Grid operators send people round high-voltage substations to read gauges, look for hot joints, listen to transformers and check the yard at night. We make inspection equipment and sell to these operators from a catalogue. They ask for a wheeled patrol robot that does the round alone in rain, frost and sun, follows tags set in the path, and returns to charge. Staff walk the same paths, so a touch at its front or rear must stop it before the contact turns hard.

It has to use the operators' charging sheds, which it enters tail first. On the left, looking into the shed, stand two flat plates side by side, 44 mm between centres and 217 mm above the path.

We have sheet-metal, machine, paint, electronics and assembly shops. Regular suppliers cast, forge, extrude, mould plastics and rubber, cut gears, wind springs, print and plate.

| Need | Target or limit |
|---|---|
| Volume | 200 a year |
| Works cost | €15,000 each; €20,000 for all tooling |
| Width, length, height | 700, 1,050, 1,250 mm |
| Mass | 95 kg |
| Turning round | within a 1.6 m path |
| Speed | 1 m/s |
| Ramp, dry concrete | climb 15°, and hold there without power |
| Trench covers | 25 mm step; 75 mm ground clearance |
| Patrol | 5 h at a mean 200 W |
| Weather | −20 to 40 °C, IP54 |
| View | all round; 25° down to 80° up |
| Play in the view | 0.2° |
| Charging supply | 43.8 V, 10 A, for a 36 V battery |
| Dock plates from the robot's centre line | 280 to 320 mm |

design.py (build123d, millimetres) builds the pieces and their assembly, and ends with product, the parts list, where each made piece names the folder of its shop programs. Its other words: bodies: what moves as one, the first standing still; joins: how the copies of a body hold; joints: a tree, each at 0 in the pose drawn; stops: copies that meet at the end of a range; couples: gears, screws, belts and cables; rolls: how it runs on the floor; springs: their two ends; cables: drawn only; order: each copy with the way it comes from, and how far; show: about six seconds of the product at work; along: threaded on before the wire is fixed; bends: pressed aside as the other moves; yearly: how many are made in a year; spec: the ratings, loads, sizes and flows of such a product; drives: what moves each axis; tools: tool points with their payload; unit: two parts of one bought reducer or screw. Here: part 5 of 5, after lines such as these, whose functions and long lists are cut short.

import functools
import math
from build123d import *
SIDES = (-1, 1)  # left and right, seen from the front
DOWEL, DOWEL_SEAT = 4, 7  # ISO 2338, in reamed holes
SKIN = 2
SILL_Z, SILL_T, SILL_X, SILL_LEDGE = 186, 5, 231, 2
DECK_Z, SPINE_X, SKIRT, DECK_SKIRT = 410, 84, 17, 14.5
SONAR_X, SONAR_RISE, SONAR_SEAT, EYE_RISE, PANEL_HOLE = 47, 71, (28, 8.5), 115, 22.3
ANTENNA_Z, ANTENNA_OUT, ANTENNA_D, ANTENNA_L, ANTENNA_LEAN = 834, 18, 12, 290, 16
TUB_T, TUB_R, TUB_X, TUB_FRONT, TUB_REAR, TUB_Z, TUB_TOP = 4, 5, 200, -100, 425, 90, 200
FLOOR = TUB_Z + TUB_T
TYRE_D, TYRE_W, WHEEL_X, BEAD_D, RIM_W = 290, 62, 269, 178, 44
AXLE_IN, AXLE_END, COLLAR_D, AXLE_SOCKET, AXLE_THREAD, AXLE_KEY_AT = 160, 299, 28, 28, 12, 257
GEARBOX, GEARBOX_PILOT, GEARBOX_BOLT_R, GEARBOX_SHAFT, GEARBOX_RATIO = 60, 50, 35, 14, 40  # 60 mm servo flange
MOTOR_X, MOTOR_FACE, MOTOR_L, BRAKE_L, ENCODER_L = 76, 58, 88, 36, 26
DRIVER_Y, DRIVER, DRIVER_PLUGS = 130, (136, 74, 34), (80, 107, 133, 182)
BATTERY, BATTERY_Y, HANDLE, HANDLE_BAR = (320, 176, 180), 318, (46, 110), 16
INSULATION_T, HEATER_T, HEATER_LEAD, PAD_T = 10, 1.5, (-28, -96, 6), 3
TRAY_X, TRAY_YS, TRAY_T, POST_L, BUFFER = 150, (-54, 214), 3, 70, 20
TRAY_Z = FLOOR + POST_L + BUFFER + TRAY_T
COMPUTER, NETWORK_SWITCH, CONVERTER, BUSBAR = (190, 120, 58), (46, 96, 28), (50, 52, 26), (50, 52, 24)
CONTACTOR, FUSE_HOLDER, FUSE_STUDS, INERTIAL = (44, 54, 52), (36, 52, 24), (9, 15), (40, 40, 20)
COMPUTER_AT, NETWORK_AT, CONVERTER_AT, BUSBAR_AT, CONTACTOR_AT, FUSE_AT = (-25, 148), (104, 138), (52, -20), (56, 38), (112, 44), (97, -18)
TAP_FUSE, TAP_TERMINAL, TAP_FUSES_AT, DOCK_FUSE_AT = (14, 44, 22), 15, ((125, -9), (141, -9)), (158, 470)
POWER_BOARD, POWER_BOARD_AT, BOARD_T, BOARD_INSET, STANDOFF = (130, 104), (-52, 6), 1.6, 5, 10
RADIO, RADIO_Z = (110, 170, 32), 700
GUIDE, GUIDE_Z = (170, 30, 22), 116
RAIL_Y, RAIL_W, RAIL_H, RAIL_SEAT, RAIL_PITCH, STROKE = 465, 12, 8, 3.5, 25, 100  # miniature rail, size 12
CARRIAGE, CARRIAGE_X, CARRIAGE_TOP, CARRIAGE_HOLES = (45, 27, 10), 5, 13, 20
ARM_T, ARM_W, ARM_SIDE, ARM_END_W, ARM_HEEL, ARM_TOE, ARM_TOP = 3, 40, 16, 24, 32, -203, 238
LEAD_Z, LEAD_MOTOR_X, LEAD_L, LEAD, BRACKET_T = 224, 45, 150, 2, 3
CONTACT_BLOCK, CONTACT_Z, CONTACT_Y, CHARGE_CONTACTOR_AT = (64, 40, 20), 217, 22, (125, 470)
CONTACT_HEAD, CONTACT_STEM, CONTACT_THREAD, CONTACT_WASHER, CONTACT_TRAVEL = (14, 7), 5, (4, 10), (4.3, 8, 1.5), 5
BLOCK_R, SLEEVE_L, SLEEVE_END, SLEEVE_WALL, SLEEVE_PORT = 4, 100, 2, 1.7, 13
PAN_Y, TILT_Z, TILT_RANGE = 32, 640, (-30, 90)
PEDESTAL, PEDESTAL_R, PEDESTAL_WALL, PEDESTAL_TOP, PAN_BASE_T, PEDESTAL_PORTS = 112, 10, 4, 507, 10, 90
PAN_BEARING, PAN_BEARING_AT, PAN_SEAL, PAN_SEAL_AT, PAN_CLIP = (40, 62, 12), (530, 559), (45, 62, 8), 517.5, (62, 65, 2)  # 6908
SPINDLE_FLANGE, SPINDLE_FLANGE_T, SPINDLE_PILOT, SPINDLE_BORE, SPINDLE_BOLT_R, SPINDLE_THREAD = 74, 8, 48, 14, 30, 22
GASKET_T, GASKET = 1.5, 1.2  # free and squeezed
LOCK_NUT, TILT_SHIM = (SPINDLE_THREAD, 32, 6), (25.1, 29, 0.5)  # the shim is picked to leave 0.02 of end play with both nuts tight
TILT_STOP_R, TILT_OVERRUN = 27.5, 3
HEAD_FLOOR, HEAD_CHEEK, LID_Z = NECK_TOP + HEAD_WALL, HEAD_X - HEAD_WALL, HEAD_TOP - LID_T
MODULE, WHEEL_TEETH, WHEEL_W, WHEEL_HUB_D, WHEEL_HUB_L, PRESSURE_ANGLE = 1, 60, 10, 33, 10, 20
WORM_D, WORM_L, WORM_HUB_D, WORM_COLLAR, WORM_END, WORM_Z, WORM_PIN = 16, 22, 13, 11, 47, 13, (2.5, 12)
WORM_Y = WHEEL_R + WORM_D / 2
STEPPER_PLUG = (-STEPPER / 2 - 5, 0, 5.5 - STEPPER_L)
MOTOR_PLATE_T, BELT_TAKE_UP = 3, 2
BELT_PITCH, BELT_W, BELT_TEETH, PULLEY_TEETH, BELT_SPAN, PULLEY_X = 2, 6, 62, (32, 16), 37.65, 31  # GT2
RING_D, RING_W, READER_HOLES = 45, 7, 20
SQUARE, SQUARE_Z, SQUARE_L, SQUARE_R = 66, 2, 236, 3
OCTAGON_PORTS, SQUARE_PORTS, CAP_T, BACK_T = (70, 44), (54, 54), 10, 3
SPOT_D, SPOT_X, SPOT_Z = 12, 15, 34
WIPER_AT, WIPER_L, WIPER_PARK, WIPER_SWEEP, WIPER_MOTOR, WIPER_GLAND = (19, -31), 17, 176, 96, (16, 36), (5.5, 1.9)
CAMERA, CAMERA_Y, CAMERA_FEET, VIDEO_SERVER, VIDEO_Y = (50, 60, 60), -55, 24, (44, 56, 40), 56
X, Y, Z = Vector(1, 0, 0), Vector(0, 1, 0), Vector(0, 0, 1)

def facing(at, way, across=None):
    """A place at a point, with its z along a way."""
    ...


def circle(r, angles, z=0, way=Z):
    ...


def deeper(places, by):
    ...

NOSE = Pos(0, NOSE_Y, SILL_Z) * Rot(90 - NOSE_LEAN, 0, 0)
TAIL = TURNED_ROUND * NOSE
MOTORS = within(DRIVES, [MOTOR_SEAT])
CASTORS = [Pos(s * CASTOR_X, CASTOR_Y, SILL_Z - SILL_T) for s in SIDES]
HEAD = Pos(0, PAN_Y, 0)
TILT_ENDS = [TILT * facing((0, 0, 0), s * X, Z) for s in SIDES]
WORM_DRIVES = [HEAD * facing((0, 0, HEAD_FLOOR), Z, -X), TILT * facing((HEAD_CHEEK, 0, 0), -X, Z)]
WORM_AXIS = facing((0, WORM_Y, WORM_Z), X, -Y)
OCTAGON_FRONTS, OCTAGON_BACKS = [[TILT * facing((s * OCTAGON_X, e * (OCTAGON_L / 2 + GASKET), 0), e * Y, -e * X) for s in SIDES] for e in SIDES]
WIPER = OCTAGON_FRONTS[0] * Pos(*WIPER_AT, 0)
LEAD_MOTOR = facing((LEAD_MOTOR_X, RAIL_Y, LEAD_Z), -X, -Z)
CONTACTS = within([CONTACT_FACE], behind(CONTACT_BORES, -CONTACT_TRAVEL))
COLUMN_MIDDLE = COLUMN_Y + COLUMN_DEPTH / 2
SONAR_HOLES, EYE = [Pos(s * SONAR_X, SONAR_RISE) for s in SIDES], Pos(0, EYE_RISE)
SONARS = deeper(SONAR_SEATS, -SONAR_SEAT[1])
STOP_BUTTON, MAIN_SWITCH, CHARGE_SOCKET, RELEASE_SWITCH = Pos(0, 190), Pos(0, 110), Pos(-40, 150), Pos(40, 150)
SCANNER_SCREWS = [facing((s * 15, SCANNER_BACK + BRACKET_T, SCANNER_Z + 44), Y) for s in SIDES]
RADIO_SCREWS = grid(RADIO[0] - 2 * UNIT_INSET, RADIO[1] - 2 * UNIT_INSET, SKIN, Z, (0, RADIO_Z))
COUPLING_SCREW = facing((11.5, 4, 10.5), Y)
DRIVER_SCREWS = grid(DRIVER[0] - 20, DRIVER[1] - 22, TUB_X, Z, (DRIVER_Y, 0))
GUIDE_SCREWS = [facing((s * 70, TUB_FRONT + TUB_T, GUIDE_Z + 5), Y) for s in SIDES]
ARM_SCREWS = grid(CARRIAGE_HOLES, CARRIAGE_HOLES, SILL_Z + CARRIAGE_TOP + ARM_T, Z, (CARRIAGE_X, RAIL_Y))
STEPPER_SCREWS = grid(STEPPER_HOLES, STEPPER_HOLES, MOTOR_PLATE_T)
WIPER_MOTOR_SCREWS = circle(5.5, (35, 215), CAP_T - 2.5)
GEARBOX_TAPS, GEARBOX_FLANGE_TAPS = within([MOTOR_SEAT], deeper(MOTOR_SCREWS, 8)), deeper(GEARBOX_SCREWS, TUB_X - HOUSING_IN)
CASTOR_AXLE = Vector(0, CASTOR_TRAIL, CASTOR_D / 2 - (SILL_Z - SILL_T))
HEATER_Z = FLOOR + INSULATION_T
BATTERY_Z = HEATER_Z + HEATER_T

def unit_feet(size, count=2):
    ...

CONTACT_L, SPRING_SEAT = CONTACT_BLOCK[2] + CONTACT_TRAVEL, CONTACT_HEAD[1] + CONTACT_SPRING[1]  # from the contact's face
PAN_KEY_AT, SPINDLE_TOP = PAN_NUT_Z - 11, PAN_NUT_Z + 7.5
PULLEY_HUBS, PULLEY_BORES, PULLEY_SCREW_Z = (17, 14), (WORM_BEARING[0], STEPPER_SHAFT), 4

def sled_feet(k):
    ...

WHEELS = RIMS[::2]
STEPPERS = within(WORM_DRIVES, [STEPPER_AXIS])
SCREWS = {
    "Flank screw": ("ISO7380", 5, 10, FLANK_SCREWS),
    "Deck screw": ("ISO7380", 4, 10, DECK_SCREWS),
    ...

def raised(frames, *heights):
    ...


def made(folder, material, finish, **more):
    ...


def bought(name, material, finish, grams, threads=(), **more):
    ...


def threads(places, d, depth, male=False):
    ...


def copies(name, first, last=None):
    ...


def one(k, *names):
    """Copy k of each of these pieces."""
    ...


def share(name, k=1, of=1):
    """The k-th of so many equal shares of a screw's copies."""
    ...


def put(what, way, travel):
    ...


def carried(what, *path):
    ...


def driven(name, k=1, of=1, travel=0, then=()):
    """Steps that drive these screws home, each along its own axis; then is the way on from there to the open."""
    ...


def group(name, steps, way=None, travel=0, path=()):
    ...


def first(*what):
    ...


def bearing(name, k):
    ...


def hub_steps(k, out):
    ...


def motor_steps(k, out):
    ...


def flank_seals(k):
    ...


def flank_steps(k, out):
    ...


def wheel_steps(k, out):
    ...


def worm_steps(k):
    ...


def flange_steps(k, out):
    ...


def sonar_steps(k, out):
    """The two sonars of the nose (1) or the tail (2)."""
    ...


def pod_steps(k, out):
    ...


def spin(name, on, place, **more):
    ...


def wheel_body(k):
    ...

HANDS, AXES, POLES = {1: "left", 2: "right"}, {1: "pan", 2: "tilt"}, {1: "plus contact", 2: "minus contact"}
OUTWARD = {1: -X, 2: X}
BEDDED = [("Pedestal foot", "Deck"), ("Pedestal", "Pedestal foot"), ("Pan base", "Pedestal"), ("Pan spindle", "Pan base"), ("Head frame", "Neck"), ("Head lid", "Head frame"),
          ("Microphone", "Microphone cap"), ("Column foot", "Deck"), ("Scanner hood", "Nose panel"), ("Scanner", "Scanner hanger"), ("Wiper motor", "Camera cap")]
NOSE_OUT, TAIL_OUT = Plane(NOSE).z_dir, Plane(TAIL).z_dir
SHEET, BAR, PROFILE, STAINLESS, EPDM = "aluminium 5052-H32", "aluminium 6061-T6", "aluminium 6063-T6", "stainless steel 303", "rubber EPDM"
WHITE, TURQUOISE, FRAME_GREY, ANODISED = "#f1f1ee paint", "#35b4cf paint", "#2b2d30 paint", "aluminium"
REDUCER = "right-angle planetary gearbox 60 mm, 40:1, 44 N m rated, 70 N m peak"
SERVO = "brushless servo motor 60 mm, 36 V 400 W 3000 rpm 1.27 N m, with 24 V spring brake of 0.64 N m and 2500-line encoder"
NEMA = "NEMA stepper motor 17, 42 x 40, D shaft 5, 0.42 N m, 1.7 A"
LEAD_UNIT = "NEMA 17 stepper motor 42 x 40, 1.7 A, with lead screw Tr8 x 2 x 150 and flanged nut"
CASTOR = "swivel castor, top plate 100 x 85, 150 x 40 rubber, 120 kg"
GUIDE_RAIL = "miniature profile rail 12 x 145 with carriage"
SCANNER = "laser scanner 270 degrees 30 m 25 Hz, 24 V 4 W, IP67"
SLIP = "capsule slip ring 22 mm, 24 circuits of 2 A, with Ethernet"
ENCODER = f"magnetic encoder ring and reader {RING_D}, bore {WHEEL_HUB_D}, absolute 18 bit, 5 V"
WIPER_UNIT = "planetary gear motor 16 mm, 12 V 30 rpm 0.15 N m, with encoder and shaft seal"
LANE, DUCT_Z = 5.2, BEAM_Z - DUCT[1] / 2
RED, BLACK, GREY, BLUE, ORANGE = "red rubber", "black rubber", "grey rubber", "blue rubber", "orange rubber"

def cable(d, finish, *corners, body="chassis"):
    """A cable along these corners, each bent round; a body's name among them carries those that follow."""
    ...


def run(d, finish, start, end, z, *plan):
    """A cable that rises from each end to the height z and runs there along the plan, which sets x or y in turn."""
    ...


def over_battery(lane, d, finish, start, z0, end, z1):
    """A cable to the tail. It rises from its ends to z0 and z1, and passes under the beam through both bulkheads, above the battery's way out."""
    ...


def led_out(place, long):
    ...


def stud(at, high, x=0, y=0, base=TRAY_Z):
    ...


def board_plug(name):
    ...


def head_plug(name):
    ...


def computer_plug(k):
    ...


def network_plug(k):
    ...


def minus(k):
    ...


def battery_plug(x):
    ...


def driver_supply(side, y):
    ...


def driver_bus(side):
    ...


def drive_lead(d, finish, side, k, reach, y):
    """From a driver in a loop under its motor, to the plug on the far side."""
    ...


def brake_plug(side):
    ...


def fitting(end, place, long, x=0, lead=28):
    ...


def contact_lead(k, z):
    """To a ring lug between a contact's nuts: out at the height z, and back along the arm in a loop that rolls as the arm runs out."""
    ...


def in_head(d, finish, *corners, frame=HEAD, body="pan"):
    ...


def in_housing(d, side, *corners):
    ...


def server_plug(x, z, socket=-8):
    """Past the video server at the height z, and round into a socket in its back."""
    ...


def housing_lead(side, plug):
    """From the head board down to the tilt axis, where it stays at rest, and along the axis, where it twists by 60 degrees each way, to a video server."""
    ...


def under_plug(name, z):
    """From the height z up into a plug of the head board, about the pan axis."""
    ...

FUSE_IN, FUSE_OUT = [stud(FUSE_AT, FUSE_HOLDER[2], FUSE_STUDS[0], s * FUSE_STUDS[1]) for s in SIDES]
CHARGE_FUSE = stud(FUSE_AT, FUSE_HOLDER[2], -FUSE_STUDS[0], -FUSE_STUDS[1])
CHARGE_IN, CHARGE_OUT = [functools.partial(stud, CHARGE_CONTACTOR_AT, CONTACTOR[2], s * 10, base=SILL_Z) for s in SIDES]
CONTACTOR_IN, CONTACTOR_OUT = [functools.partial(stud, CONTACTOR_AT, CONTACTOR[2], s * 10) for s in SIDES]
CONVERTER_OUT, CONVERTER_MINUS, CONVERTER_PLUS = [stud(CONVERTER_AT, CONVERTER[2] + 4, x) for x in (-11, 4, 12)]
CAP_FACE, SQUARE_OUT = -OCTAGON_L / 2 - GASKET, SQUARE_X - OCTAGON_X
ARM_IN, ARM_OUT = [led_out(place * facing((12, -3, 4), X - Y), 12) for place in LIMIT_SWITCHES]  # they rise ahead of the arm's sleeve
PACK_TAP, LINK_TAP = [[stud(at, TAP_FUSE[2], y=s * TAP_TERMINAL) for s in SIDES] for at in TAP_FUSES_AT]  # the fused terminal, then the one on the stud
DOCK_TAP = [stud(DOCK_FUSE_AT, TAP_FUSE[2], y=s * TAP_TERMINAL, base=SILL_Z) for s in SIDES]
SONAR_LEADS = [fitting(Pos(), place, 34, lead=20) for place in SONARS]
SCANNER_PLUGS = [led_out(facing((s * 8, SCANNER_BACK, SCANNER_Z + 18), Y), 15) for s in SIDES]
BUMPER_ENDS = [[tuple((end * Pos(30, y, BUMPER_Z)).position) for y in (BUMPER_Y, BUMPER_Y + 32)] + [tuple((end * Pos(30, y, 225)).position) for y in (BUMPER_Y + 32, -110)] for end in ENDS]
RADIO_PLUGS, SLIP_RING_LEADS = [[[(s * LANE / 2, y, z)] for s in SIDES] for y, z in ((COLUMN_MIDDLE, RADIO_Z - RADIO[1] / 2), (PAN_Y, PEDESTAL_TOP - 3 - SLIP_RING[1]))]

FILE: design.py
TAIL_LEADS = [  # from left to right in the duct
    (3.5, BLACK, minus(0), 355, contact_lead(2, 290)[::-1], 340),
    (2.5, GREY, board_plug("arm out"), 300, ARM_OUT, 240),
    (4, GREY, board_plug("release"), 320, fitting(TAIL, RELEASE_SWITCH, 44), 320),
    (3.5, BLACK, board_plug("left tail sonar"), 300, SONAR_LEADS[3] + [(-SONAR_X, 505, SONARS[3].position.Z)], 290),
    (3, BLACK, board_plug("rear bumper"), 290, BUMPER_ENDS[1] + [(-20, 535, 225)], 260),
    (4, GREY, board_plug("stop"), 290, fitting(TAIL, STOP_BUTTON, 48), 355),
    (3.5, GREY, board_plug("radio"), 325, RADIO_PLUGS[0], DUCT_Z),
    (4.5, BLUE, network_plug(4), 290, RADIO_PLUGS[1], DUCT_Z),
    (2.5, GREY, board_plug("arm in"), 300, ARM_IN, 280),
    (5, RED, CONTACTOR_IN(), 345, fitting(TAIL, MAIN_SWITCH, 48, 5), 290),
    (5, RED, FUSE_OUT, 375, fitting(TAIL, MAIN_SWITCH, 48, -5), 290),
    (3.5, BLACK, minus(1), 380, fitting(TAIL, CHARGE_SOCKET, 26, 4), 330),
    (3.5, BLACK, board_plug("right tail sonar"), 340, SONAR_LEADS[2] + [(SONAR_X, 505, SONARS[2].position.Z)], 290),
    (3.5, GREY, board_plug("arm motor"), 280, [tuple((LEAD_MOTOR * Pos(*STEPPER_PLUG)).position)], 280),
    (3.5, GREY, board_plug("charge"), 310, stud(CHARGE_CONTACTOR_AT, CONTACTOR[2] - 10, y=-13, base=SILL_Z), 280),
    (3.5, RED, CHARGE_FUSE, 350, CHARGE_OUT(-2.5), 320),
]
CABLES = [
    *[over_battery(lane, *lead) for lane, lead in enumerate(TAIL_LEADS)],
    run(5, RED, battery_plug(118), FUSE_IN, 270, dict(x=152), dict(y=FUSE_AT[1] - FUSE_STUDS[1])),
    run(5, BLACK, battery_plug(80), minus(5), 270),
    run(3, RED, CONTACTOR_IN(-4), CONVERTER_PLUS, 251),
    run(3, BLACK, minus(3), CONVERTER_MINUS, 232),
    run(4.5, RED, CONTACTOR_OUT(-2.5), driver_supply(-1, 3), 274, dict(y=DRIVER_PLUGS[0] + 3)),
    run(4.5, RED, CONTACTOR_OUT(2.5), driver_supply(1, 3), 255),
    run(4.5, BLACK, minus(2), driver_supply(-1, -3), 268),
    run(4.5, BLACK, minus(4), driver_supply(1, -3), 246),
    run(5, GREY, CONVERTER_OUT, board_plug("supply"), 236),
    cable(3.5, RED, *CHARGE_IN(), (*CHARGE_IN()[0][:2], 270), (*CHARGE_IN()[0][:1], 512, 270), (-140, 512, 270), *contact_lead(1, 270)),
    run(3.5, RED, CHARGE_OUT(2.5), fitting(TAIL, CHARGE_SOCKET, 26, -4), 270),
    run(3.5, RED, CHARGE_IN(-3), DOCK_TAP[1], 256),
    run(2, RED, DOCK_TAP[0], stud(CHARGE_CONTACTOR_AT, CONTACTOR[2] - 10, y=-13, base=SILL_Z), 244),  # it runs on to the board in the coil's lead
    run(4.5, RED, CONTACTOR_IN(-2.5), PACK_TAP[1], 264),
    run(4.5, RED, CONTACTOR_OUT(-2.5), LINK_TAP[1], 256),
    run(2, RED, PACK_TAP[0], board_plug("precharge"), 224, dict(y=-44)),
    run(2, RED, LINK_TAP[0], board_plug("precharge"), 228, dict(y=-44)),
    run(4, GREY, board_plug("left driver"), driver_bus(-1), 256),
    run(4, GREY, board_plug("right driver"), driver_bus(1), 262),
    *[drive_lead(7, ORANGE, s, 2, GEARBOX / 2 + 12, MOTOR_FACE + MOTOR_L - 19) for s in SIDES],
    *[drive_lead(5, "green rubber", s, 3, GEARBOX / 2 + 10, MOTOR_FACE + MOTOR_L + BRAKE_L + 8) for s in SIDES],
    run(3, GREY, board_plug("left brake"), brake_plug(-1), 230, dict(x=-16)),
    run(3, GREY, board_plug("right brake"), brake_plug(1), 230, dict(x=26)),
    run(4, GREY, board_plug("contactor"), stud(CONTACTOR_AT, CONTACTOR[2] - 10, y=-13), 256),
    run(4, GREY, board_plug("computer"), computer_plug(4), 246),
    run(3.5, GREY, battery_plug(-132), computer_plug(0), 282, dict(y=66)),
    cable(3.5, BLACK, *fitting(NOSE, EYE, 30), (-20, -44, 312), (*computer_plug(1)[-1][:2], 312), *computer_plug(1)[::-1]),
    cable(3, BLACK, (-10, INERTIAL[1] / 2, FLOOR + 10), (-10, 68, FLOOR + 10), (-10, 68, TRAY_Z + 29), computer_plug(3)[0]),
    run(4.5, BLUE, computer_plug(5), network_plug(1), 252),
    run(3, GREY, board_plug("network"), network_plug(0), 280),
    run(3.5, GREY, SCANNER_PLUGS[0], board_plug("scanner"), 290),
    run(4.5, BLUE, SCANNER_PLUGS[1], network_plug(2), 296, dict(y=NETWORK_AT[1])),
    cable(4.5, GREY, *board_plug("head"), (*board_plug("head")[0][:2], 250), (-LANE / 2, PAN_Y, 280), *SLIP_RING_LEADS[0]),
    run(4.5, BLUE, network_plug(3), SLIP_RING_LEADS[1], 284, dict(x=LANE / 2)),
    *[cable(5, BLACK, (s * 40, COLUMN_MIDDLE, RADIO_Z + RADIO[1] / 2), (s * 40, COLUMN_MIDDLE, ANTENNA_Z), (s * (SPINE_X - 12), COLUMN_MIDDLE, ANTENNA_Z)) for s in SIDES],
    *[run(3.5, BLACK, SONAR_LEADS[k], board_plug(name), 274) for k, name in enumerate(("left sonar", "right sonar"))],
    run(4, GREY, [(0, TUB_FRONT, GUIDE_Z + 5), (0, TUB_FRONT + 22, GUIDE_Z + 5)], board_plug("guide"), 236),
    run(3, BLACK, BUMPER_ENDS[0], board_plug("front bumper"), 248),
    run(3, RED, board_plug("heater"), [(HEATER_LEAD[0], BATTERY_Y + HEATER_LEAD[1], HEATER_Z + HEATER_LEAD[2])], 262),
    *[in_head(d, finish, (0, y, PEDESTAL_TOP + 6), (3, y, SPINDLE_TOP - 20), (3, y, SPINDLE_TOP + 5), (x, y, SPINDLE_TOP + 5), (x, -22.5, SPINDLE_TOP + 5), (x, -22.5, 662), *under_plug(name, 673))
      for name, d, finish, x, y in (("supply", 3.5, GREY, -38.5, 1.8), ("network", 3, BLUE, -35, -1.8))],
    in_head(2.5, GREY, (11, -WORM_Y, 665), (22, -WORM_Y, 665), (22, -WORM_Y, 628), *under_plug("pan motor", 628)),  # the loop lets the lid be plugged before it goes on
    cable(2.5, GREY, *led_out(STEPPERS[1] * facing(STEPPER_PLUG, -X), 8.2), (-35, PAN_Y + WORM_Y, 664), (*head_plug("tilt motor")[:2], 664), head_plug("tilt motor"), body="pan"),
    in_head(2.5, BLACK, (-8, 37, HEAD_FLOOR + RING_W), (-8, 37, 612), (-39, 28, 612), (-39, 28, 662), *under_plug("pan encoder", 662)),
    in_head(2.5, BLACK, (-47, 37, TILT_Z + 14), (-47, 37, 668), *under_plug("tilt encoder", 668)),
    housing_lead(-1, "left housing"),
    housing_lead(1, "right housing"),
    *[in_housing(4, s, (0, CAMERA_Y + CAMERA[1] / 2, 20), *server_plug(0, 20)) for s in SIDES],
    # The leads of lamp and microphone lie in slit bushes, and have a loop that lets them be plugged outside their tubes.
    *[in_housing(3, s, (SQUARE_OUT, long - SQUARE_L / 2 - GASKET, 0), (SQUARE_OUT, -55, 0), (SQUARE_OUT + 12, -30, 0), (SQUARE_OUT + 12, 70, 0), (SQUARE_OUT - 12, 70, 0), (SQUARE_OUT - 12, 0, 0),
                 (8, 0, 0), (8, 16, 20), *server_plug(8, 20)) for s, long in zip(SIDES, (45, 36))],
    *[in_housing(2.5, -1, (s * SPOT_X, CAP_FACE - CAP_T + 18, SPOT_Z), *server_plug(s * SPOT_X, SPOT_Z, 2)) for s in SIDES],
    in_housing(2.5, -1, (-18, CAP_FACE + WIPER_MOTOR[1], -34), *server_plug(-18, -34, -17)),
]

product = {
    "name": "Substation patrol robot",
    "yearly": 200,
    "pieces": {
        # The first seven kinds are welded into one frame, which is then masked and coated in its three colours.
        "Tub": made("tub", SHEET, FRAME_GREY),
        "Sill plate": made("sill_plate", SHEET, TURQUOISE),
        "Bulkhead": made("bulkhead", SHEET, FRAME_GREY),
        "Strut": made("strut", BAR, FRAME_GREY),
        "Beam": made("beam", SHEET, FRAME_GREY),
        "Bumper carrier": made("bumper_carrier", SHEET, FRAME_GREY),
        "Skid bar": made("skid_bar", "aluminium 6061-T4", "#77797c paint"),
        "Bumper": made("bumper", "foam", "black rubber"),  # soft polyurethane with a closed skin, so that a light touch works the strip
        "Left flank": made("left_flank", SHEET, TURQUOISE),
        "Right flank": made("right_flank", SHEET, TURQUOISE),
        "Arm seal": made("arm_seal", "foam", "black foam"),
        "Corner seal": made("corner_seal", "foam", "black foam"),  # closed-cell EPDM sponge
        "Deck": made("deck", SHEET, WHITE),
        "Chin panel": made("chin_panel", SHEET, WHITE),
        "Nose panel": made("nose_panel", SHEET, WHITE),
        "Tail panel": made("tail_panel", SHEET, WHITE),
        "Scanner hood": made("scanner_hood", "PA12", WHITE),
        "Scanner hanger": made("scanner_hanger", SHEET, ANODISED),
        "Niche roof": made("niche_roof", SHEET, ANODISED),
        "Niche seal": made("niche_seal", "foam", "black foam"),
        "Sonar seat": made("sonar_seat", "PA12", WHITE),
        "Column": made("column", SHEET, WHITE),
        "Column foot": made("column_foot", SHEET, WHITE),
        "Column cap": made("column_cap", SHEET, WHITE),
        "Column lintel": made("column_lintel", SHEET, WHITE),
        "Column hatch": made("column_hatch", SHEET, WHITE),
        "Hatch seal": made("hatch_seal", "foam", "black foam"),
        "Hub housing": made("hub_housing", BAR, ANODISED),
        "Axle": made("axle", "alloy steel 42CrMo4", "zinc steel", threads=threads([Pos(0, 0, AXLE_END)], AXLE_THREAD, 23, True)),  # from quenched and tempered bar
        "Axle spacer": made("axle_spacer", STAINLESS, "stainless steel"),
        "Wheel hub": made("wheel_hub", STAINLESS, "stainless steel"),
        "Rim half": made("rim_half", BAR, ANODISED),
        "Battery clamp": made("battery_clamp", SHEET, ANODISED),
        "Battery pad": made("battery_pad", "foam", "black foam"),
        "Battery insulation": made("battery_insulation", "cork", "cork"),
        "Tray": made("tray", SHEET, ANODISED),
        "Power board": made("power_board", "FR4", "green"),
        "Lead bracket": made("lead_bracket", SHEET, ANODISED),
        "Charge arm": made("charge_arm", "stainless steel 304", "stainless steel"),
        "Contact block": made("contact_block", "acetal (POM)", "black plastic"),
        "Arm sleeve": made("arm_sleeve", "PA12", "black plastic"),
        "Contact": made("contact", "brass C360", "silver"),
        "Contact spring": made("contact_spring", "stainless steel 304", "stainless steel"),
        "Pedestal foot": made("pedestal_foot", SHEET, WHITE),
        "Pedestal": made("pedestal", PROFILE, WHITE),
        "Pan base": made("pan_base", BAR, WHITE),
        "Pan spindle": made("pan_spindle", STAINLESS, "stainless steel"),
        "Neck": made("neck", BAR, WHITE),
        "Pan spacer": made("pan_spacer", STAINLESS, "stainless steel"),
        "Pan collar": made("pan_collar", BAR, ANODISED),
        "Head frame": made("head_frame", BAR, WHITE),
        "Head lid": made("head_lid", BAR, WHITE),
        "Head board": made("head_board", "FR4", "green"),
        "Head gasket": made("head_gasket", EPDM, "black rubber"),
        "Front cover": made("front_cover", "aluminium A356", WHITE),
        "Rear cover": made("rear_cover", "aluminium A356", WHITE),
        "Worm shaft": made("worm_shaft", STAINLESS, "ground steel"),
        "Mesh shim": made("mesh_shim", "stainless steel 304", "stainless steel"),
        "Worm bracket": made("worm_bracket", BAR, ANODISED),
        "Motor plate": made("motor_plate", SHEET, ANODISED),
        "Tilt shaft": made("tilt_shaft", STAINLESS, "stainless steel"),
        "Tilt flange": made("tilt_flange", STAINLESS, "stainless steel"),
        "Octagon tube": made("octagon_tube", PROFILE, WHITE),
        "Square tube": made("square_tube", PROFILE, WHITE),
        "Octagon gasket": made("octagon_gasket", EPDM, "black rubber"),
        "Square gasket": made("square_gasket", EPDM, "black rubber"),
        "Camera cap": made("camera_cap", BAR, WHITE),
        "Imager cap": made("imager_cap", BAR, WHITE),
        "Lamp cap": made("lamp_cap", BAR, WHITE),
        "Microphone cap": made("microphone_cap", BAR, WHITE),
        "Octagon back": made("octagon_back", SHEET, WHITE),
        "Square back": made("square_back", SHEET, WHITE),
        "Sled": made("sled", BAR, ANODISED),
        "Wiper arm": made("wiper_arm", BAR, ANODISED),
        "Wiper spring": made("wiper_spring", "stainless spring steel 301", "stainless steel", flexible=True),
        "Sun shield": made("sun_shield", SHEET, WHITE),
        "Cable bush": bought("slit push-in cable bush for an 8 mm hole, EPDM", "rubber", "black rubber", 0.6),
        "Access plug": bought("push-in sealing plug for an 8 mm hole, EPDM", "rubber", "black rubber", 0.6),
        "Drain valve": bought("push-in duckbill drain valve for an 8 mm hole, EPDM", "rubber", "black rubber", 0.4),
        "Deck seal": bought("self-adhesive closed-cell EPDM sponge tape 5 x 5", "foam", "black foam", 2.5),
        "Flank seal": bought("self-adhesive closed-cell EPDM sponge tape 6 x 6", "foam", "black foam", 1.3),
        **{name: bought("self-adhesive closed-cell EPDM sponge angle 8.7 x 3.5", "foam", "black foam", 0.5) for name in ("Seam seal", "Chin seal")},
        "Hatch spacer": bought("aluminium spacer 9 x 4.3 x 2", "aluminium", "aluminium", 0.3),
        "Bumper switch": bought("safety edge 20 x 27, hollow, with two mitred 45 degree corners, 18 mm of overtravel, normally closed, 24 V", "rubber", "yellow rubber", 160),
        "Scanner": bought(SCANNER, "aluminium", "#9a9c9b paint", 250, threads(deeper(SCANNER_SCREWS, BRACKET_T), 4, 8)),
        "Scanner optics": bought(SCANNER, "PC", "black plastic", 30),
        "Sonar": bought("ultrasonic sensor M22, 24 V 0.3 W, 3 m, IP67", "PBT-GF30", "black plastic", 35, threads([Pos()], 22, 34, True)),
        "Navigation camera": bought("twin-lens close-range camera M22, 140 degree view, USB 5 V 1 W, IP67", "PBT-GF30", "black plastic", 45, threads([Pos()], 22, 30, True)),
        "Stop button": bought("emergency stop button 22 mm, 40 mm head, twist release, 2 NC, 24 V 6 A, IP65 with its sealing ring", "PA6", "red plastic", 70, threads([Pos()], 22, 20, True)),
        "Main switch": bought("rotary main switch for a 22 mm hole, 48 V 40 A, IP65 with its sealing ring", "PA6", "black plastic", 130, threads([Pos(0, 0, 10)], 22, 12, True)),
        "Release switch": bought("guarded push button 22 mm, momentary (spring return), 2 NO + 1 NC, 24 V 6 A, IP65 with its sealing ring", "PA6", "black plastic", 55, threads([Pos()], 22, 20, True)),
        "Charge socket": bought("charging socket M22 with cap, 3 poles, 48 V 15 A, IP67", "zinc", "nickel", 45, threads([Pos()], 22, 26, True)),
        "Panel nut": bought("round nut M22 x 1.5, 28 x 5", "brass", "nickel", 9, threads([Pos(0, 0, 5)], 22, 5)),
        "Guide sensor": bought("reader for the floor tags that mark the route, 170 mm, 13.56 MHz, range 150 mm, 24 V 1 W, IP67", "PBT-GF30", "black plastic", 220, threads(deeper(GUIDE_SCREWS, TUB_T), 4, 8)),
        "Radio": bought("wireless bridge 5.8 GHz, two aerial ports, 24 V 8 W", "aluminium", "grey paint", 550, threads(deeper(RADIO_SCREWS, SKIN), 4, 8)),
        "Antenna": bought("glass-fibre whip antenna 5.8 GHz 290 mm on a right-angle N bulkhead", "glass fibre", "white plastic", 110, threads([Pos()], 16, 12, True)),
        "Antenna nut": bought("round nut M16 x 1, 20 x 4", "brass", "nickel", 4, threads([Pos(0, 0, 4)], 16, 4)),
        **{f"{name} bearing {ring}": {"bought": f"BEARING {size}"} for name, size in (("Axle", 6204), ("Tilt", 6805), ("Worm", 698)) for ring in ("outer", "inner")},
        "Pan bearing outer": bought("ball bearing 6908-2RS C3, 40 x 62 x 12", "bearing steel", "ground steel", 75),
        "Pan bearing inner": bought("ball bearing 6908-2RS C3, 40 x 62 x 12", "bearing steel", "ground steel", 40),
        "Axle circlip": bought("internal circlip DIN 472 47 x 1.75", "spring steel", "black steel", 6, flexible=True),
        "Pan circlip": bought("internal circlip DIN 472 62 x 2", "spring steel", "black steel", 11, flexible=True),
        "Axle seal": bought("rotary shaft seal 30 x 47 x 7, type A, nbr", "rubber", "black rubber", 16),
        "Pan seal": bought("rotary shaft seal 45 x 62 x 8, type A, nbr", "rubber", "black rubber", 24),
        "Tilt seal": bought("rotary shaft seal 35 x 47 x 7, type A, nbr", "rubber", "black rubber", 12),
        "Axle key": bought("parallel key DIN 6885 A 6 x 6 x 25", "steel C45", "steel", 7),
        "Head key": bought("parallel key DIN 6885 A 6 x 6 x 14", "steel C45", "steel", 4),
        "Foot dowel": {"bought": f"ISO2338 {DOWEL}x24", "finish": "stainless steel"},
        **{name: {"bought": f"ISO2338 {DOWEL}x12", "finish": "stainless steel"} for name in ("Base dowel", "Tilt stop pin")},
        "Worm pin": {"bought": "ISO2338 {}x{}".format(*WORM_PIN)},
        "End shim": bought("shim ring 16 x 18.8 x 0.3", "spring steel", "steel", 0.2),
        "Tilt shim": bought("shim ring 25 x 29 x 0.5", "spring steel", "steel", 0.6),
        # Worm and wheel are run in as a pair, and greased for life inside the sealed head.
        "Worm wheel": bought("throated worm wheel, module 1, 60 teeth, right hand, 14 N m at 600 rpm, bored 25 with keyway", "phosphor bronze", "bronze", 240),
        "Worm": bought("hardened and ground worm, module 1, single start, right hand, pitch diameter 16, bore 8", "case-hardening steel 16MnCr5", "ground steel", 32),
        "Axle washer": bought("heavy washer DIN 7349, 13 x 30 x 6", "zinc steel", "zinc steel", 27),
        "Axle nut": {"bought": "ISO7040 M12"},
        "Rim nut": {"bought": "ISO7040 M6"},
        "Castor nut": {"bought": "ISO7040 M8"},
        "Contact washer": bought("brass washer 8 x 4.3 x 1.5", "brass", "brass", 0.5),
        "Contact nut": {"bought": "ISO4032 M4", "finish": "brass"},
        "Flank nut": {"bought": "CLINCH M5"},
        "Hatch nut": {"bought": "CLINCH M4"},
        "Clamp nut": {"bought": "CLINCH M6"},
        "Standoff": {"bought": f"STANDOFF M3x{STANDOFF}"},
        "Tyre": bought("ribbed pneumatic tyre 290 x 62 for a 7 inch rim, with inner tube and bent valve TR87, 100 kg", "rubber", "#38383a rubber", 1150),
        "Gearbox": bought(REDUCER, "steel", "black steel", 1300, threads(GEARBOX_TAPS, 5, 14) + threads(GEARBOX_FLANGE_TAPS, 5, 8)),
        "Gearbox output": bought(REDUCER, "steel", "ground steel", 310),
        "Gearbox input": bought(REDUCER, "steel", "ground steel", 120, threads(deeper([COUPLING_SCREW], 4.75), 4, 11)),
        "Wheel motor": bought(SERVO, "aluminium", "black paint", 1000),
        "Wheel rotor": bought(SERVO, "steel", "ground steel", 400),
        "Wheel brake": bought(SERVO, "steel", "zinc steel", 450),
        "Wheel encoder": bought(SERVO, "PA6-GF30", "red plastic", 100),
        "Wheel driver": bought("servo driver 24 to 48 V, 15 A rated, 30 A peak, CAN, with two safe-torque-off inputs, two limit inputs and a speed-select input", "aluminium", "blue paint", 450, threads(deeper(DRIVER_SCREWS, TUB_T), 4, 8)),
        "Castor plate": bought(CASTOR, "zinc steel", "zinc steel", 400),
        "Castor fork": bought(CASTOR, "zinc steel", "zinc steel", 620),
        "Castor wheel": bought(CASTOR, "rubber", "black rubber", 600),
        "Battery": bought("lithium iron phosphate battery pack 36 V 50 Ah in a flame-retardant case with two handles, with protection, balancing and thermistor", "ABS V0", "#24508f plastic", 18000),
        "Battery heater": bought("silicone heating mat 24 V 60 W with thermostat and thermal fuse", "silicone", "orange rubber", 110),
        "Inertial unit": bought("inertial measurement unit, USB 5 V 0.5 W", "aluminium", "orange paint", 60, threads(unit_feet(INERTIAL, 4), 4, 8)),

        "Tray post": bought("hexagon standoff M6 x 70, tapped both ends", "zinc steel", "zinc steel", 38, threads([facing((0, 0, 0), -Z), Pos(0, 0, POST_L)], 6, 20)),
        "Tray buffer": bought("rubber buffer type B 20 x 20, M6", "rubber", "black rubber", 18, threads([Pos(0, 0, BUFFER)], 6, 6) + threads([Pos()], 6, 18, True)),
        "Computer": bought("fanless computer 15 to 36 V 25 W, six serial ports", "aluminium", "dark grey paint", 1900, threads(unit_feet(COMPUTER, 4), 4, 8)),
        "Network switch": bought("Ethernet switch, three RJ45 ports and two single-pair ports (100BASE-T1), 24 V 3 W", "steel", "grey paint", 250, threads(unit_feet(NETWORK_SWITCH), 4, 8)),
        "Converter": bought("step-down DC converter 28 to 60 V in, 24 V 10 A out, with a 12 A input fuse", "aluminium", "aluminium", 170, threads(unit_feet(CONVERTER), 4, 8)),
        "Busbar": bought("minus busbar with six studs, 48 V 100 A", "PA6-GF30 V0", "black plastic", 80, threads(unit_feet(BUSBAR), 4, 8)),
        "Contactor": bought("sealed DC contactor 48 V 50 A, coil 24 V, with mirror contact", "PA6-GF30 V0", "black plastic", 190, threads(unit_feet(CONTACTOR), 4, 8)),
        "Main fuse": bought("two-way holder with bolt-down fuses 58 V, 40 A and 15 A", "PA6-GF30 V0", "red plastic", 70, threads(unit_feet(FUSE_HOLDER), 4, 8)),
        "Tap fuse": bought("holder with 4 mm2 terminals and a ceramic time-lag fuse 5 x 20, 0.2 A, 125 V DC", "PA6-GF30 V0", "grey plastic", 15, threads(unit_feet(TAP_FUSE), 4, 8)),
        "Rail": bought(GUIDE_RAIL, "stainless steel 420", "ground steel", 92),
        "Carriage": bought(GUIDE_RAIL, "stainless steel 420", "ground steel", 54, threads(deeper(ARM_SCREWS, ARM_T), 3, 4)),
        "Limit switch": bought("inductive proximity switch 24 x 12 x 8, 24 V", "PBT-GF30", "yellow plastic", 8),
        "Lead motor": bought(LEAD_UNIT, "steel", "black paint", 275, threads(deeper(STEPPER_SCREWS, MOTOR_PLATE_T), 3, 4.5)),
        "Lead screw": bought(LEAD_UNIT, "stainless steel 303", "ground steel", 55),
        "Lead nut": bought(LEAD_UNIT, "brass", "brass", 13, threads(circle(8, (90, 270), LEAD_MOTOR_X - ARM_HEEL), 3, 3.5)),
        "Slip ring": bought(SLIP, "PBT-GF30", "black plastic", 35),
        "Slip ring rotor": bought(SLIP, "PBT-GF30", "gold", 14),
        **{name: bought("slotted lock nut M22 x 1.5, 32 x 6", "steel", "black steel", 18, threads([Pos(0, 0, LOCK_NUT[2])], SPINDLE_THREAD, LOCK_NUT[2])) for name in ("Pan nut", "Tilt nut")},
        "Board spacer": bought("aluminium spacer 6 x 3.2 x 5", "aluminium", "aluminium", 0.3),
        "Shield spacer": bought("aluminium spacer 10 x 4.3 x 8", "aluminium", "aluminium", 1.4),
        "Head motor": bought(NEMA, "steel", "black paint", 275, threads(deeper(STEPPER_SCREWS, MOTOR_PLATE_T), 3, 4.5)),
        "Head motor shaft": bought(NEMA, "stainless steel 303", "ground steel", 9),
        **{name: bought(f"flanged GT2 pulley with a long hub, {PULLEY_TEETH[k]} teeth, bore {PULLEY_BORES[k]}", "aluminium 6061", "aluminium", grams,
                        threads([facing((PULLEY_HUBS[k] / 2, 0, PULLEY_SCREW_Z), X)], 3, 4.5)) for k, (name, grams) in enumerate((("Worm pulley", 11), ("Motor pulley", 4)))},
        "Belt": bought(f"timing belt GT2, 6 wide, endless, {BELT_PITCH * BELT_TEETH} long, {BELT_TEETH} teeth", "rubber", "black rubber", 1, flexible=True),
        "Encoder ring": bought(ENCODER, "mild steel S235", "black steel", 42),
        "Encoder reader": bought(ENCODER, "zinc", "zinc", 15),
        "Glass window": bought("coated window glass 47 x 3", "glass", "#4b4a4e glass", 13),
        "Germanium window": bought("germanium window 51 x 3, hard-coated", "germanium", "#47413f plastic", 33),
        "Spot lamp": bought("infrared LED spot 12 mm, 12 V 1 W", "aluminium", "black plastic", 5),
        "Lamp": bought("LED spot lamp module 42 mm, 24 V 10 W, with heat sink", "aluminium", "grey paint", 110),
        "Microphone": bought("weatherproof microphone 32 mm with preamplifier, 12 V", "aluminium", "black plastic", 70),
        "Zoom camera": bought("block camera 1080p, 30 x zoom, 12 V 4 W", "aluminium", "black paint", 290, threads(sled_feet(0), 3, 6)),
        "Thermal imager": bought("radiometric thermal imager 640 x 480, 25 mm lens, 12 V 3 W", "aluminium", "black paint", 380, threads(sled_feet(0), 3, 6)),
        "Video server": bought("video encoder and housing controller, 24 V 3 W, 100BASE-T1 and CAN, with audio input and outputs for camera, lamps and wiper", "aluminium", "grey paint", 90, threads(sled_feet(2), 3, 6)),
        "Wiper motor": bought(WIPER_UNIT, "steel", "zinc steel", 32, threads(deeper(WIPER_MOTOR_SCREWS, CAP_T - 2.5), 2, 4)),
        "Wiper shaft": bought(WIPER_UNIT, "stainless steel 303", "ground steel", 2),
        "Wiper seal": bought("O-ring 3 x 1.5, EPDM", "rubber", "black rubber", 0.03),
        "Wiper blade": bought("wiper blade 46 mm, rubber on a steel spine, with a rocking saddle", "rubber", "black rubber", 0.6),
        **{name: {"bought": f"{standard} {'M' * (standard != 'TAPPING')}{d}x{long}", "finish": "stainless steel"} for name, (standard, d, long, _) in SCREWS.items()},
    },
    "bodies": {
        "chassis": ["Tub-1"],
        **{f"{hand} wheel": wheel_body(k) for k, hand in HANDS.items()},
        **{f"{hand} rotor": one(k, "Wheel rotor", "Gearbox input", "Coupling screw") for k, hand in HANDS.items()},
        **{f"{hand} castor": one(k, "Castor fork") for k, hand in HANDS.items()},
        **{f"{hand} castor wheel": one(k, "Castor wheel") for k, hand in HANDS.items()},
        "charge arm": one(1, "Carriage", "Charge arm", "Lead nut", "Contact block", "Arm sleeve") + copies("Contact spring", 1, 2)
        + [c for name in ("Arm screw", "Lead nut screw", "Block screw") for c in share(name)],
        **{pole: one(k, "Contact", "Contact washer") + copies("Contact nut", 2 * k - 1, 2 * k) for k, pole in POLES.items()},
        "lead screw": ["Lead screw-1"],
        "pan": one(1, "Neck", "Pan circlip", "Pan seal", "Slip ring rotor", "Head frame", "Head lid", "Head board", "Front cover", "Rear cover") + copies("Board spacer", 1, 4) + copies("Worm bearing outer", 1, 4)
        + [c for name in ("Pan bearing outer", "Head gasket", "Worm bracket", "Mesh shim", "End shim", "Motor plate", "Head motor", "Belt", "Encoder reader", "Tilt bearing outer", "Tilt seal", "Tilt stop pin")
           for c in copies(name, 1, 2)]
        + [c for name in ("Neck screw", "Lid screw", "Head board screw", "Cover screw", "Bracket screw", "Reader screw", "Motor plate screw", "Stepper screw") for c in share(name)],
        "tilt": one(1, "Tilt shaft", "Tilt shim", "Camera cap", "Imager cap", "Lamp cap", "Microphone cap", "Germanium window", "Lamp", "Microphone", "Zoom camera", "Thermal imager", "Wiper motor", "Wiper seal")
        + one(2, "Worm wheel", "Encoder ring") + copies("Head key", 2, 4) + copies("Octagon gasket", 1, 4) + copies("Square gasket", 1, 4) + copies("Shield spacer", 1, 8) + copies("Cable bush", 3, 4) + copies("Tilt stop pin", 3, 4)
        + copies("Access plug", 1, 8)
        + [c for name in ("Tilt bearing inner", "Tilt flange", "Tilt nut", "Octagon tube", "Square tube", "Octagon back", "Square back", "Glass window", "Spot lamp", "Sled", "Video server", "Sun shield") for c in copies(name, 1, 2)]
        + [c for name in ("Flange screw", "Twin screw", "Sled screw", "Camera screw", "Shield screw", "Front cap screw", "Back screw", "Fitting screw", "Wiper motor screw") for c in share(name)],
        **{f"{axis} worm": one(k, "Worm", "Worm shaft", "Worm pin", "Worm pulley", "Worm pulley screw") + copies("Worm bearing inner", 2 * k - 1, 2 * k) for k, axis in AXES.items()},
        **{f"{axis} rotor": one(k, "Head motor shaft", "Motor pulley", "Motor pulley screw") for k, axis in AXES.items()},
        "wiper": one(1, "Wiper shaft", "Wiper arm", "Wiper spring", "Wiper blade", "Wiper set screw") + share("Wiper spring screw"),
    },
    "joins": [
        *[[c, "Tub-1", "weld"] for c in ["Sill plate-1", "Skid bar-1", *copies("Bulkhead", 1, 3)]],  # MIG
        *[[c, "Sill plate-1", "weld"] for c in copies("Strut", 1, 4) + copies("Bumper carrier", 1, 2) + copies("Bulkhead", 1, 3)],
        *[[c, "Beam-1", "weld"] for c in copies("Strut", 1, 4) + copies("Bulkhead", 1, 3)],
        *[[c, "Column-1", "weld"] for c in one(1, "Column foot", "Column lintel", "Column cap")], ["Niche roof-1", "Scanner hanger-1", "weld"],  # TIG
        *[[f"{name}-{k}", f"Bumper carrier-{k}", "glue"] for name in ("Bumper", "Bumper switch") for k in (1, 2)],
        *[[c, "Left flank-1", "press"] for c in copies("Flank nut", 1, 4)],
        *[[c, "Right flank-1", "press"] for c in copies("Flank nut", 5, 8)],
        *[[c, "Column-1", "press"] for c in copies("Hatch nut", 1, 6)],
        *[[c, "Tub-1", "press"] for c in copies("Clamp nut", 1, 4) + copies("Drain valve", 1, 2)],
        *[[c, "Tray-1", "press"] for c in copies("Standoff", 1, 4)],
        *[[c, f"Square tube-{k}", "press"] for k in HANDS for c in copies("Access plug", 4 * k - 3, 4 * k)],
        *[[f"Cable bush-{k}", wall, "press"] for k, wall in enumerate(["Sill plate-1", "Sill plate-1", "Octagon tube-1", "Octagon tube-2"], 1)],
        *[[c, f"{hand.title()} flank-1", "glue"] for k, hand in HANDS.items() for c in flank_seals(k)], ["Hatch seal-1", "Column hatch-1", "glue"], ["Niche seal-1", "Nose panel-1", "glue"],
        ["Seam seal-1", "Nose panel-1", "glue"], ["Seam seal-2", "Tail panel-1", "glue"], *[[*one(k, "Chin seal", "Chin panel"), "glue"] for k in (1, 2)],
        *[[*one(k, "Corner seal", "Strut"), "glue"] for k in range(1, 5)],
        # These faces are bedded in a sealant that stays soft and can be parted
        *[[f"{a}-1", f"{b}-1", "glue"] for a, b in BEDDED],
        *[[f"{name}-{k}", f"Octagon tube-{k}", "glue"] for name in ("Tilt flange", "Square tube") for k in HANDS], *[[f"Hub housing-{k}", "Tub-1", "glue"] for k in HANDS],
        *[[c, "Nose panel-1", "glue"] for c in copies("Sonar seat", 1, 2)],
        ["Battery insulation-1", "Tub-1", "glue"], ["Battery heater-1", "Battery insulation-1", "glue"], *[[*one(k, "Battery pad", "Battery clamp"), "glue"] for k in HANDS],
        *[[f"Axle seal-{k}", f"Hub housing-{k}", "press"] for k in HANDS], ["Pan seal-1", "Neck-1", "press"], *[[f"Tilt seal-{k}", "Head frame-1", "press"] for k in HANDS],
        *[[f"Axle circlip-{k}", f"Hub housing-{k}", "snap"] for k in HANDS], ["Pan circlip-1", "Neck-1", "snap"],
        *[[f"Wheel rotor-{k}", f"Gearbox input-{k}", "clamp"] for k in HANDS],
        *[[c, "Neck-1", "press"] for c in copies("Pan bearing outer", 1, 2)],
        *[[f"Worm bearing inner-{k}", f"Worm shaft-{(k + 1) // 2}", "press"] for k in range(1, 5)], *[[*one(k, "Worm pin", seat), "press"] for k in AXES for seat in ("Worm", "Worm shaft")],
        *[[c, "Pedestal-1", "press"] for c in copies("Foot dowel", 1, 2) + copies("Base dowel", 1, 2)], ["Base dowel-3", "Pan base-1", "press"],
        *[[f"Tilt stop pin-{k}", seat, "press"] for k, seat in enumerate(["Head frame-1", "Head frame-1", "Tilt flange-1", "Tilt flange-2"], 1)],
        ["Encoder ring-1", "Worm wheel-1", "glue"], ["Encoder ring-2", "Tilt shaft-1", "glue"],
        ["Glass window-1", "Camera cap-1", "glue"], ["Glass window-2", "Lamp cap-1", "glue"], ["Germanium window-1", "Imager cap-1", "glue"],
        *[[c, "Camera cap-1", "glue"] for c in copies("Spot lamp", 1, 2)], ["Wiper blade-1", "Wiper spring-1", "glue"],
    ],
    "joints": [
        *[spin(f"{hand} wheel", "chassis", facing(WHEELS[k - 1].position, X)) for k, hand in HANDS.items()],
        *[spin(f"{hand} rotor", "chassis", MOTORS[k - 1]) for k, hand in HANDS.items()],
        *[spin(f"{hand} castor", "chassis", CASTORS[k - 1]) for k, hand in HANDS.items()],
        *[spin(f"{hand} castor wheel", f"{hand} castor", CASTORS[k - 1] * facing(CASTOR_AXLE, X)) for k, hand in HANDS.items()],
        {"name": "charge arm", "type": "slide", "on": "chassis", "moves": "charge arm", "at": [CARRIAGE_X, RAIL_Y, SILL_Z + RAIL_H], "axis": [-1, 0, 0], "range": [0, STROKE]},
        spin("lead screw", "chassis", LEAD_MOTOR),
        *[{"name": pole, "type": "slide", "on": "charge arm", "moves": pole, "at": list(raised(CONTACTS, SPRING_SEAT + 3)[k - 1].position), "axis": [1, 0, 0], "range": [0, CONTACT_TRAVEL]}
          for k, pole in POLES.items()],
        spin("pan", "chassis", HEAD * Pos(0, 0, PAN_BEARING_AT[1])),
        spin("tilt", "pan", TILT_ENDS[0], range=list(TILT_RANGE)),
        *[spin(f"{axis} worm", "pan", WORM_DRIVES[k - 1] * WORM_AXIS) for k, axis in AXES.items()],
        *[spin(f"{axis} rotor", "pan", STEPPERS[k - 1]) for k, axis in AXES.items()],
        spin("wiper", "tilt", WIPER * Rot(180, 0, 0), range=[0, WIPER_SWEEP]),
    ],
    "stops": [
        *[{"joint": "charge arm", "at": at, "between": ["Carriage-1", f"Stop screw-{k}"]} for k, at in ((1, STROKE), (2, 0))],
        *[{"joint": pole, "at": at, "between": [c, "Contact block-1"]} for k, pole in POLES.items() for at, c in ((0, f"Contact washer-{k}"), (CONTACT_TRAVEL, f"Contact-{k}"))],
        *[{"joint": "tilt", "at": TILT_RANGE[k - 1] + SIDES[k - 1] * TILT_OVERRUN, "between": [f"Tilt stop pin-{k + 2}", f"Tilt stop pin-{k}"]} for k in HANDS],
    ],
    "springs": [{"copy": f"Contact spring-{k}", "from": ["charge arm", list(raised(CONTACTS, SPRING_SEAT)[k - 1].position)], "to": [pole, list(raised(CONTACTS, CONTACT_HEAD[1])[k - 1].position)]}
                for k, pole in POLES.items()],
    "couples": [
        *[{"follows": f"{hand} rotor", "drive": f"{hand} wheel", "ratio": GEARBOX_RATIO * SIDES[k - 1], "between": one(k, "Gearbox input", "Gearbox output"), "unit": True} for k, hand in HANDS.items()],
        *[{"follows": f"{axis} worm", "drive": axis, "ratio": WHEEL_TEETH * SIDES[k - 1], "between": one(k, "Worm", "Worm wheel")} for k, axis in AXES.items()],
        *[{"follows": f"{axis} rotor", "drive": f"{axis} worm", "between": one(k, "Motor pulley", "Worm pulley"), "belt": f"Belt-{k}"} for k, axis in AXES.items()],
        {"follows": "lead screw", "drive": "charge arm", "ratio": -360 / LEAD, "between": one(1, "Lead screw", "Lead nut"), "unit": True},
    ],
    "bends": [["Wiper blade-1", "Glass window-1"], ["Wiper blade-1", "Camera cap-1"]],
    # Wheels: 1.27 N m x 40 x 0.87. Pan and tilt: 0.14 and 0.21 N m at their speeds x 120 x 0.38; the worms lock themselves.
    "drives": [
        *[{"joint": f"{hand} wheel", "by": one(k, "Wheel motor", "Wheel rotor"), "rated": 44, "peak": 66, "speed": 450, "brake": True} for k, hand in HANDS.items()],
        {"joint": "pan", "by": one(1, "Head motor", "Head motor shaft"), "rated": 6, "peak": 12, "speed": 60},
        {"joint": "tilt", "by": one(2, "Head motor", "Head motor shaft"), "rated": 9, "peak": 12, "speed": 30},
        {"joint": "charge arm", "by": one(1, "Lead motor", "Lead screw"), "rated": 100, "peak": 180, "speed": 15},
        {"joint": "wiper", "by": one(1, "Wiper motor", "Wiper shaft"), "rated": 0.15, "peak": 0.3, "speed": 180},
    ],
    "tools": [{"on": "Camera cap-1", "at": list((OCTAGON_FRONTS[0] * Pos(0, 0, CAP_T)).position), "payload_kg": 0}],  # it carries nothing but its own sensors
    "rolls": {"along": [0, -1, 0], "wheels": [[f"{hand} {wheel}", f"{tyre}-{k}"] for k, hand in HANDS.items() for wheel, tyre in (("wheel", "Tyre"), ("castor wheel", "Castor wheel"))]},
    "cables": CABLES,
    "order": [
        first("Tub-1"), put(["Sill plate-1"], Z, 25), put(["Skid bar-1"], -Y, 60), put(copies("Bumper carrier", 1, 2), -Z, 100), put(copies("Bulkhead", 1, 3), Z, 60),
        put(copies("Strut", 1, 4), Z, 220), put(["Beam-1"], Z, 20), carried(["Cable bush-1"], Z * 15, -Y * 60), carried(["Cable bush-2"], Z * 15, Y * 60),
        put(copies("Clamp nut", 1, 4) + copies("Drain valve", 1, 2), -Z, 12),
        put(["Guide sensor-1"], -Z, 50), *driven("Guide screw", travel=16, then=[Z * 110, X * 400]), put(["Bumper switch-1"], -Y, 30), put(["Bumper-1"], -Y, 40), put(["Bumper switch-2"], Y, 30), put(["Bumper-2"], Y, 40),
        *[step for k, out in OUTWARD.items() for step in hub_steps(k, out)],
        *[step for k, out in OUTWARD.items() for step in (carried(one(k, "Wheel driver"), -out * 5, Z * 110, out * 120), *driven("Driver screw", k, 2))],
        *[step for k, out in OUTWARD.items() for step in motor_steps(k, out)],
        carried(["Inertial unit-1"], Z * 130, X * 280), *driven("Inertial unit screw"),
        carried(copies("Tray post", 1, 4), Z * 120, X * 400), *driven("Post screw"), carried(copies("Tray buffer", 1, 4), Z * 70, X * 400),
        put(one(1, "Castor plate", "Castor fork", "Castor wheel") + one(2, "Castor plate", "Castor fork", "Castor wheel"), -Z, 100), *driven("Castor bolt"), put(copies("Castor nut", 1, 8), Z, 20),
        carried(["Rail-1"], Z * 20, -X * 300), *driven("Rail screw"), put(["Carriage-1"], -X, 280), *driven("Stop screw"),
        carried(copies("Limit switch", 1, 2), Z * 20, -X * 300), *driven("Limit switch screw"), carried(["Lead bracket-1"], Z * 20, X * 200), *driven("Lead bracket screw"),
        put(one(1, "Lead motor", "Lead screw", "Lead nut"), X, 350), *driven("Lead motor screw"),
        *group("charge arm", [first("Contact block-1"), put(copies("Contact spring", 1, 2), -X, 20), put(copies("Contact", 1, 2), -X, 35),
                              put(copies("Contact washer", 1, 2), X, 16), put(copies("Contact nut", 1, 4)[::2], X, 16), put(copies("Contact nut", 1, 4)[1::2], X, 12),
                              put(["Arm sleeve-1"], X, 20), put(["Charge arm-1"], X, SLEEVE_L + 10), *driven("Block screw", travel=SLEEVE_L + 20, then=[Z * 40])], -X, 270),
        *driven("Arm screw", travel=55, then=[-X * 300]), *driven("Lead nut screw", then=[Z * 30, -X * 300]),
        carried(["Contactor-2", "Tap fuse-3"], Z * 20, X * 200), *driven("Contactor screw"),
        carried(["Battery insulation-1"], Z * 120, X * 400), carried(["Battery heater-1"], Z * 120, -Y * 200, X * 400), carried(["Battery-1"], Z * (TUB_TOP - BATTERY_Z + 2), X * 430),
        *[step for k, out in OUTWARD.items() for step in group(f"battery clamp {k}", [first(f"Battery clamp-{k}"), put(one(k, "Battery pad"), -out, 50)], path=[Z * 110, out * 150])],
        *driven("Clamp screw", travel=320),
        *group("electronics", [first("Tray-1"), put(copies("Standoff", 1, 4), -Z, 14), put(["Power board-1"], Z, 10), *driven("Power board screw"),
                               put(one(1, "Computer", "Network switch", "Converter", "Busbar", "Contactor", "Main fuse") + copies("Tap fuse", 1, 2), Z, 20), *driven("Unit screw")], path=[Z * 30, X * 400]),
        *driven("Tray screw"),
        *group("scanner", [first("Scanner hanger-1"), put(["Niche roof-1"], -Y, 60), put(one(1, "Scanner", "Scanner optics"), -Y, 10), *driven("Scanner screw")], -Y, 100), *driven("Hanger screw"),
        put(copies("Corner seal", 1, 4), Z, 35), put(["Deck-1"], Z, 25), *driven("Deck screw"),
        *group("column", [first("Column-1"), put(["Column foot-1"], -Z, 20), put(["Column lintel-1"], Y, 10), put(["Column cap-1"], Z, 10),
                          *[carried(copies("Hatch nut", 3 * k - 2, 3 * k), -Y * 6, out * 30, Y * 40) for k, out in OUTWARD.items()],
                          *[step for k, out in OUTWARD.items() for step in (put(one(k, "Antenna"), out, 20), carried(one(k, "Antenna nut"), -out * 30, -Z * 20, Y * 60))]], Z, 20), *driven("Column screw", then=[Y * 60]),
        *group("hatch", [first("Column hatch-1"), put(["Hatch seal-1"], -Y, 10), put(copies("Hatch spacer", 1, 6), -Y, 10), put(["Radio-1"], -Y, 10), *driven("Radio screw")], path=[Y * 34, Z * 20, Y * 60]), *driven("Hatch screw"),
        *group("pedestal", [first("Pedestal-1"), put(copies("Foot dowel", 1, 2), -Z, 12), put(copies("Base dowel", 1, 2), Z, 12), put(["Pedestal foot-1"], -Z, 22), *driven("Pedestal screw"),
                            *group("spindle", [first("Pan base-1"), put(["Base dowel-3"], Z, 12), put(["Pan spindle-1"], Z, 10), *driven("Spindle screw"), put(one(1, "Slip ring", "Slip ring rotor"), -Z, 25), *driven("Slip ring screw")], Z, 45),
                            *driven("Pan base screw")], Z, 20), *driven("Foot screw"),
        *group("neck", [first("Neck-1"), put(bearing("Pan", 2), -Z, 70), put(["Pan spacer-1"], -Z, 60), put(bearing("Pan", 1), -Z, 40), put(["Pan circlip-1"], -Z, 25), put(["Pan seal-1"], -Z, 20)], Z, 115),
        put(["Head frame-1"], Z, 50), *driven("Neck screw"), put(["Pan collar-1"], Z, 125), carried(["Head key-1"], -X * 8, Z * 110),
        *group("pan wheel", [first("Worm wheel-1"), put(["Encoder ring-1"], -Z, 12)], Z, 110), put(["Pan nut-1"], Z, 90),
        carried(["Worm wheel-2"], (-2.5, 0, 0.5), Z * 90), put(["Encoder ring-2"], Z, 80), *group("tilt shaft", [first("Tilt shaft-1"), put(["Head key-3"], Z, 8)], -X, 170),
        put(["Tilt shim-1"], -X, 45), *[step for k, out in OUTWARD.items() for step in (put(bearing("Tilt", k), out, 45), put(one(k, "Tilt seal", "Tilt stop pin"), out, 40))],
        put(["Head key-2", "Head key-4"], Z, 70), *flange_steps(1, -X), *flange_steps(2, X),
        *worm_steps(1), *worm_steps(2), put(copies("Encoder reader", 1, 2), Y, 45), *driven("Reader screw"),
        *group("lid", [first("Head lid-1"), put(copies("Board spacer", 1, 4), -Z, 10), put(["Head board-1"], -Z, 10), *driven("Head board screw")], Z, 30), *driven("Lid screw"),
        put(["Head gasket-1"], -Y, 40), put(["Front cover-1"], -Y, 40), put(["Head gasket-2"], Y, 40), put(["Rear cover-1"], Y, 40), *driven("Cover screw", travel=125, then=[Z * 200]),
        *pod_steps(1, -X), *pod_steps(2, X),
        *group("nose", [first("Nose panel-1"), put(["Seam seal-1", "Niche seal-1"], -NOSE_OUT, 25), put(one(1, "Scanner hood", "Navigation camera"), NOSE_OUT, 40), *driven("Hood screw"),
                        put(["Panel nut-5"], -NOSE_OUT, 40), *sonar_steps(1, -Y)], -Y, 90),
        *group("tail", [first("Tail panel-1"), put(["Seam seal-2"], -TAIL_OUT, 25), *sonar_steps(2, Y), put(one(1, "Stop button", "Charge socket", "Release switch"), TAIL_OUT, 55),
                        put(copies("Panel nut", 6, 8), -TAIL_OUT, 55), put(["Main switch-1"], -TAIL_OUT, 45), put(["Panel nut-9"], TAIL_OUT, 30)], TAIL_OUT, 60),
        *[step for k, out in ((1, NOSE_OUT), (2, TAIL_OUT)) for step in group(f"chin {k}", [first(f"Chin panel-{k}"), put(one(k, "Chin seal"), -out, 25)], out, 25)], *driven("Panel screw"),
        *wheel_steps(1, -X), *wheel_steps(2, X),
        *flank_steps(1, -X), *flank_steps(2, X), *driven("Flank screw"),
    ],
    "show": [
        {"move": {"roll": 450}, "seconds": 1.5},
        {"move": {"pan": 70, "tilt": 45}, "seconds": 1.2},
        {"light": True, "move": {"pan": -120, "tilt": 70, "wiper": WIPER_SWEEP}, "seconds": 1.6},
        {"move": {"pan": 0, "tilt": -20, "wiper": 0}, "seconds": 1.1},
        {"move": {"roll": 0, "tilt": 0}, "seconds": 1.3},
        {"move": {"charge arm": STROKE}, "seconds": 0.8},
        {"move": {pole: 3 for pole in POLES.values()}, "seconds": 0.3},
    ],
    # The shell is sealed along its top and ends, and drains at its foot over the sill plate, outside the tub's rim; the tub drains through two valves, and both boards are lacquered.
    "spec": {"size": [2 * WHEEL_X + TYRE_W, None, None], "grams": 86000, "volts": 36, "watts": 200, "run_hours": 5, "ip": 54, "hot": {"Battery heater-1": 30}},
}
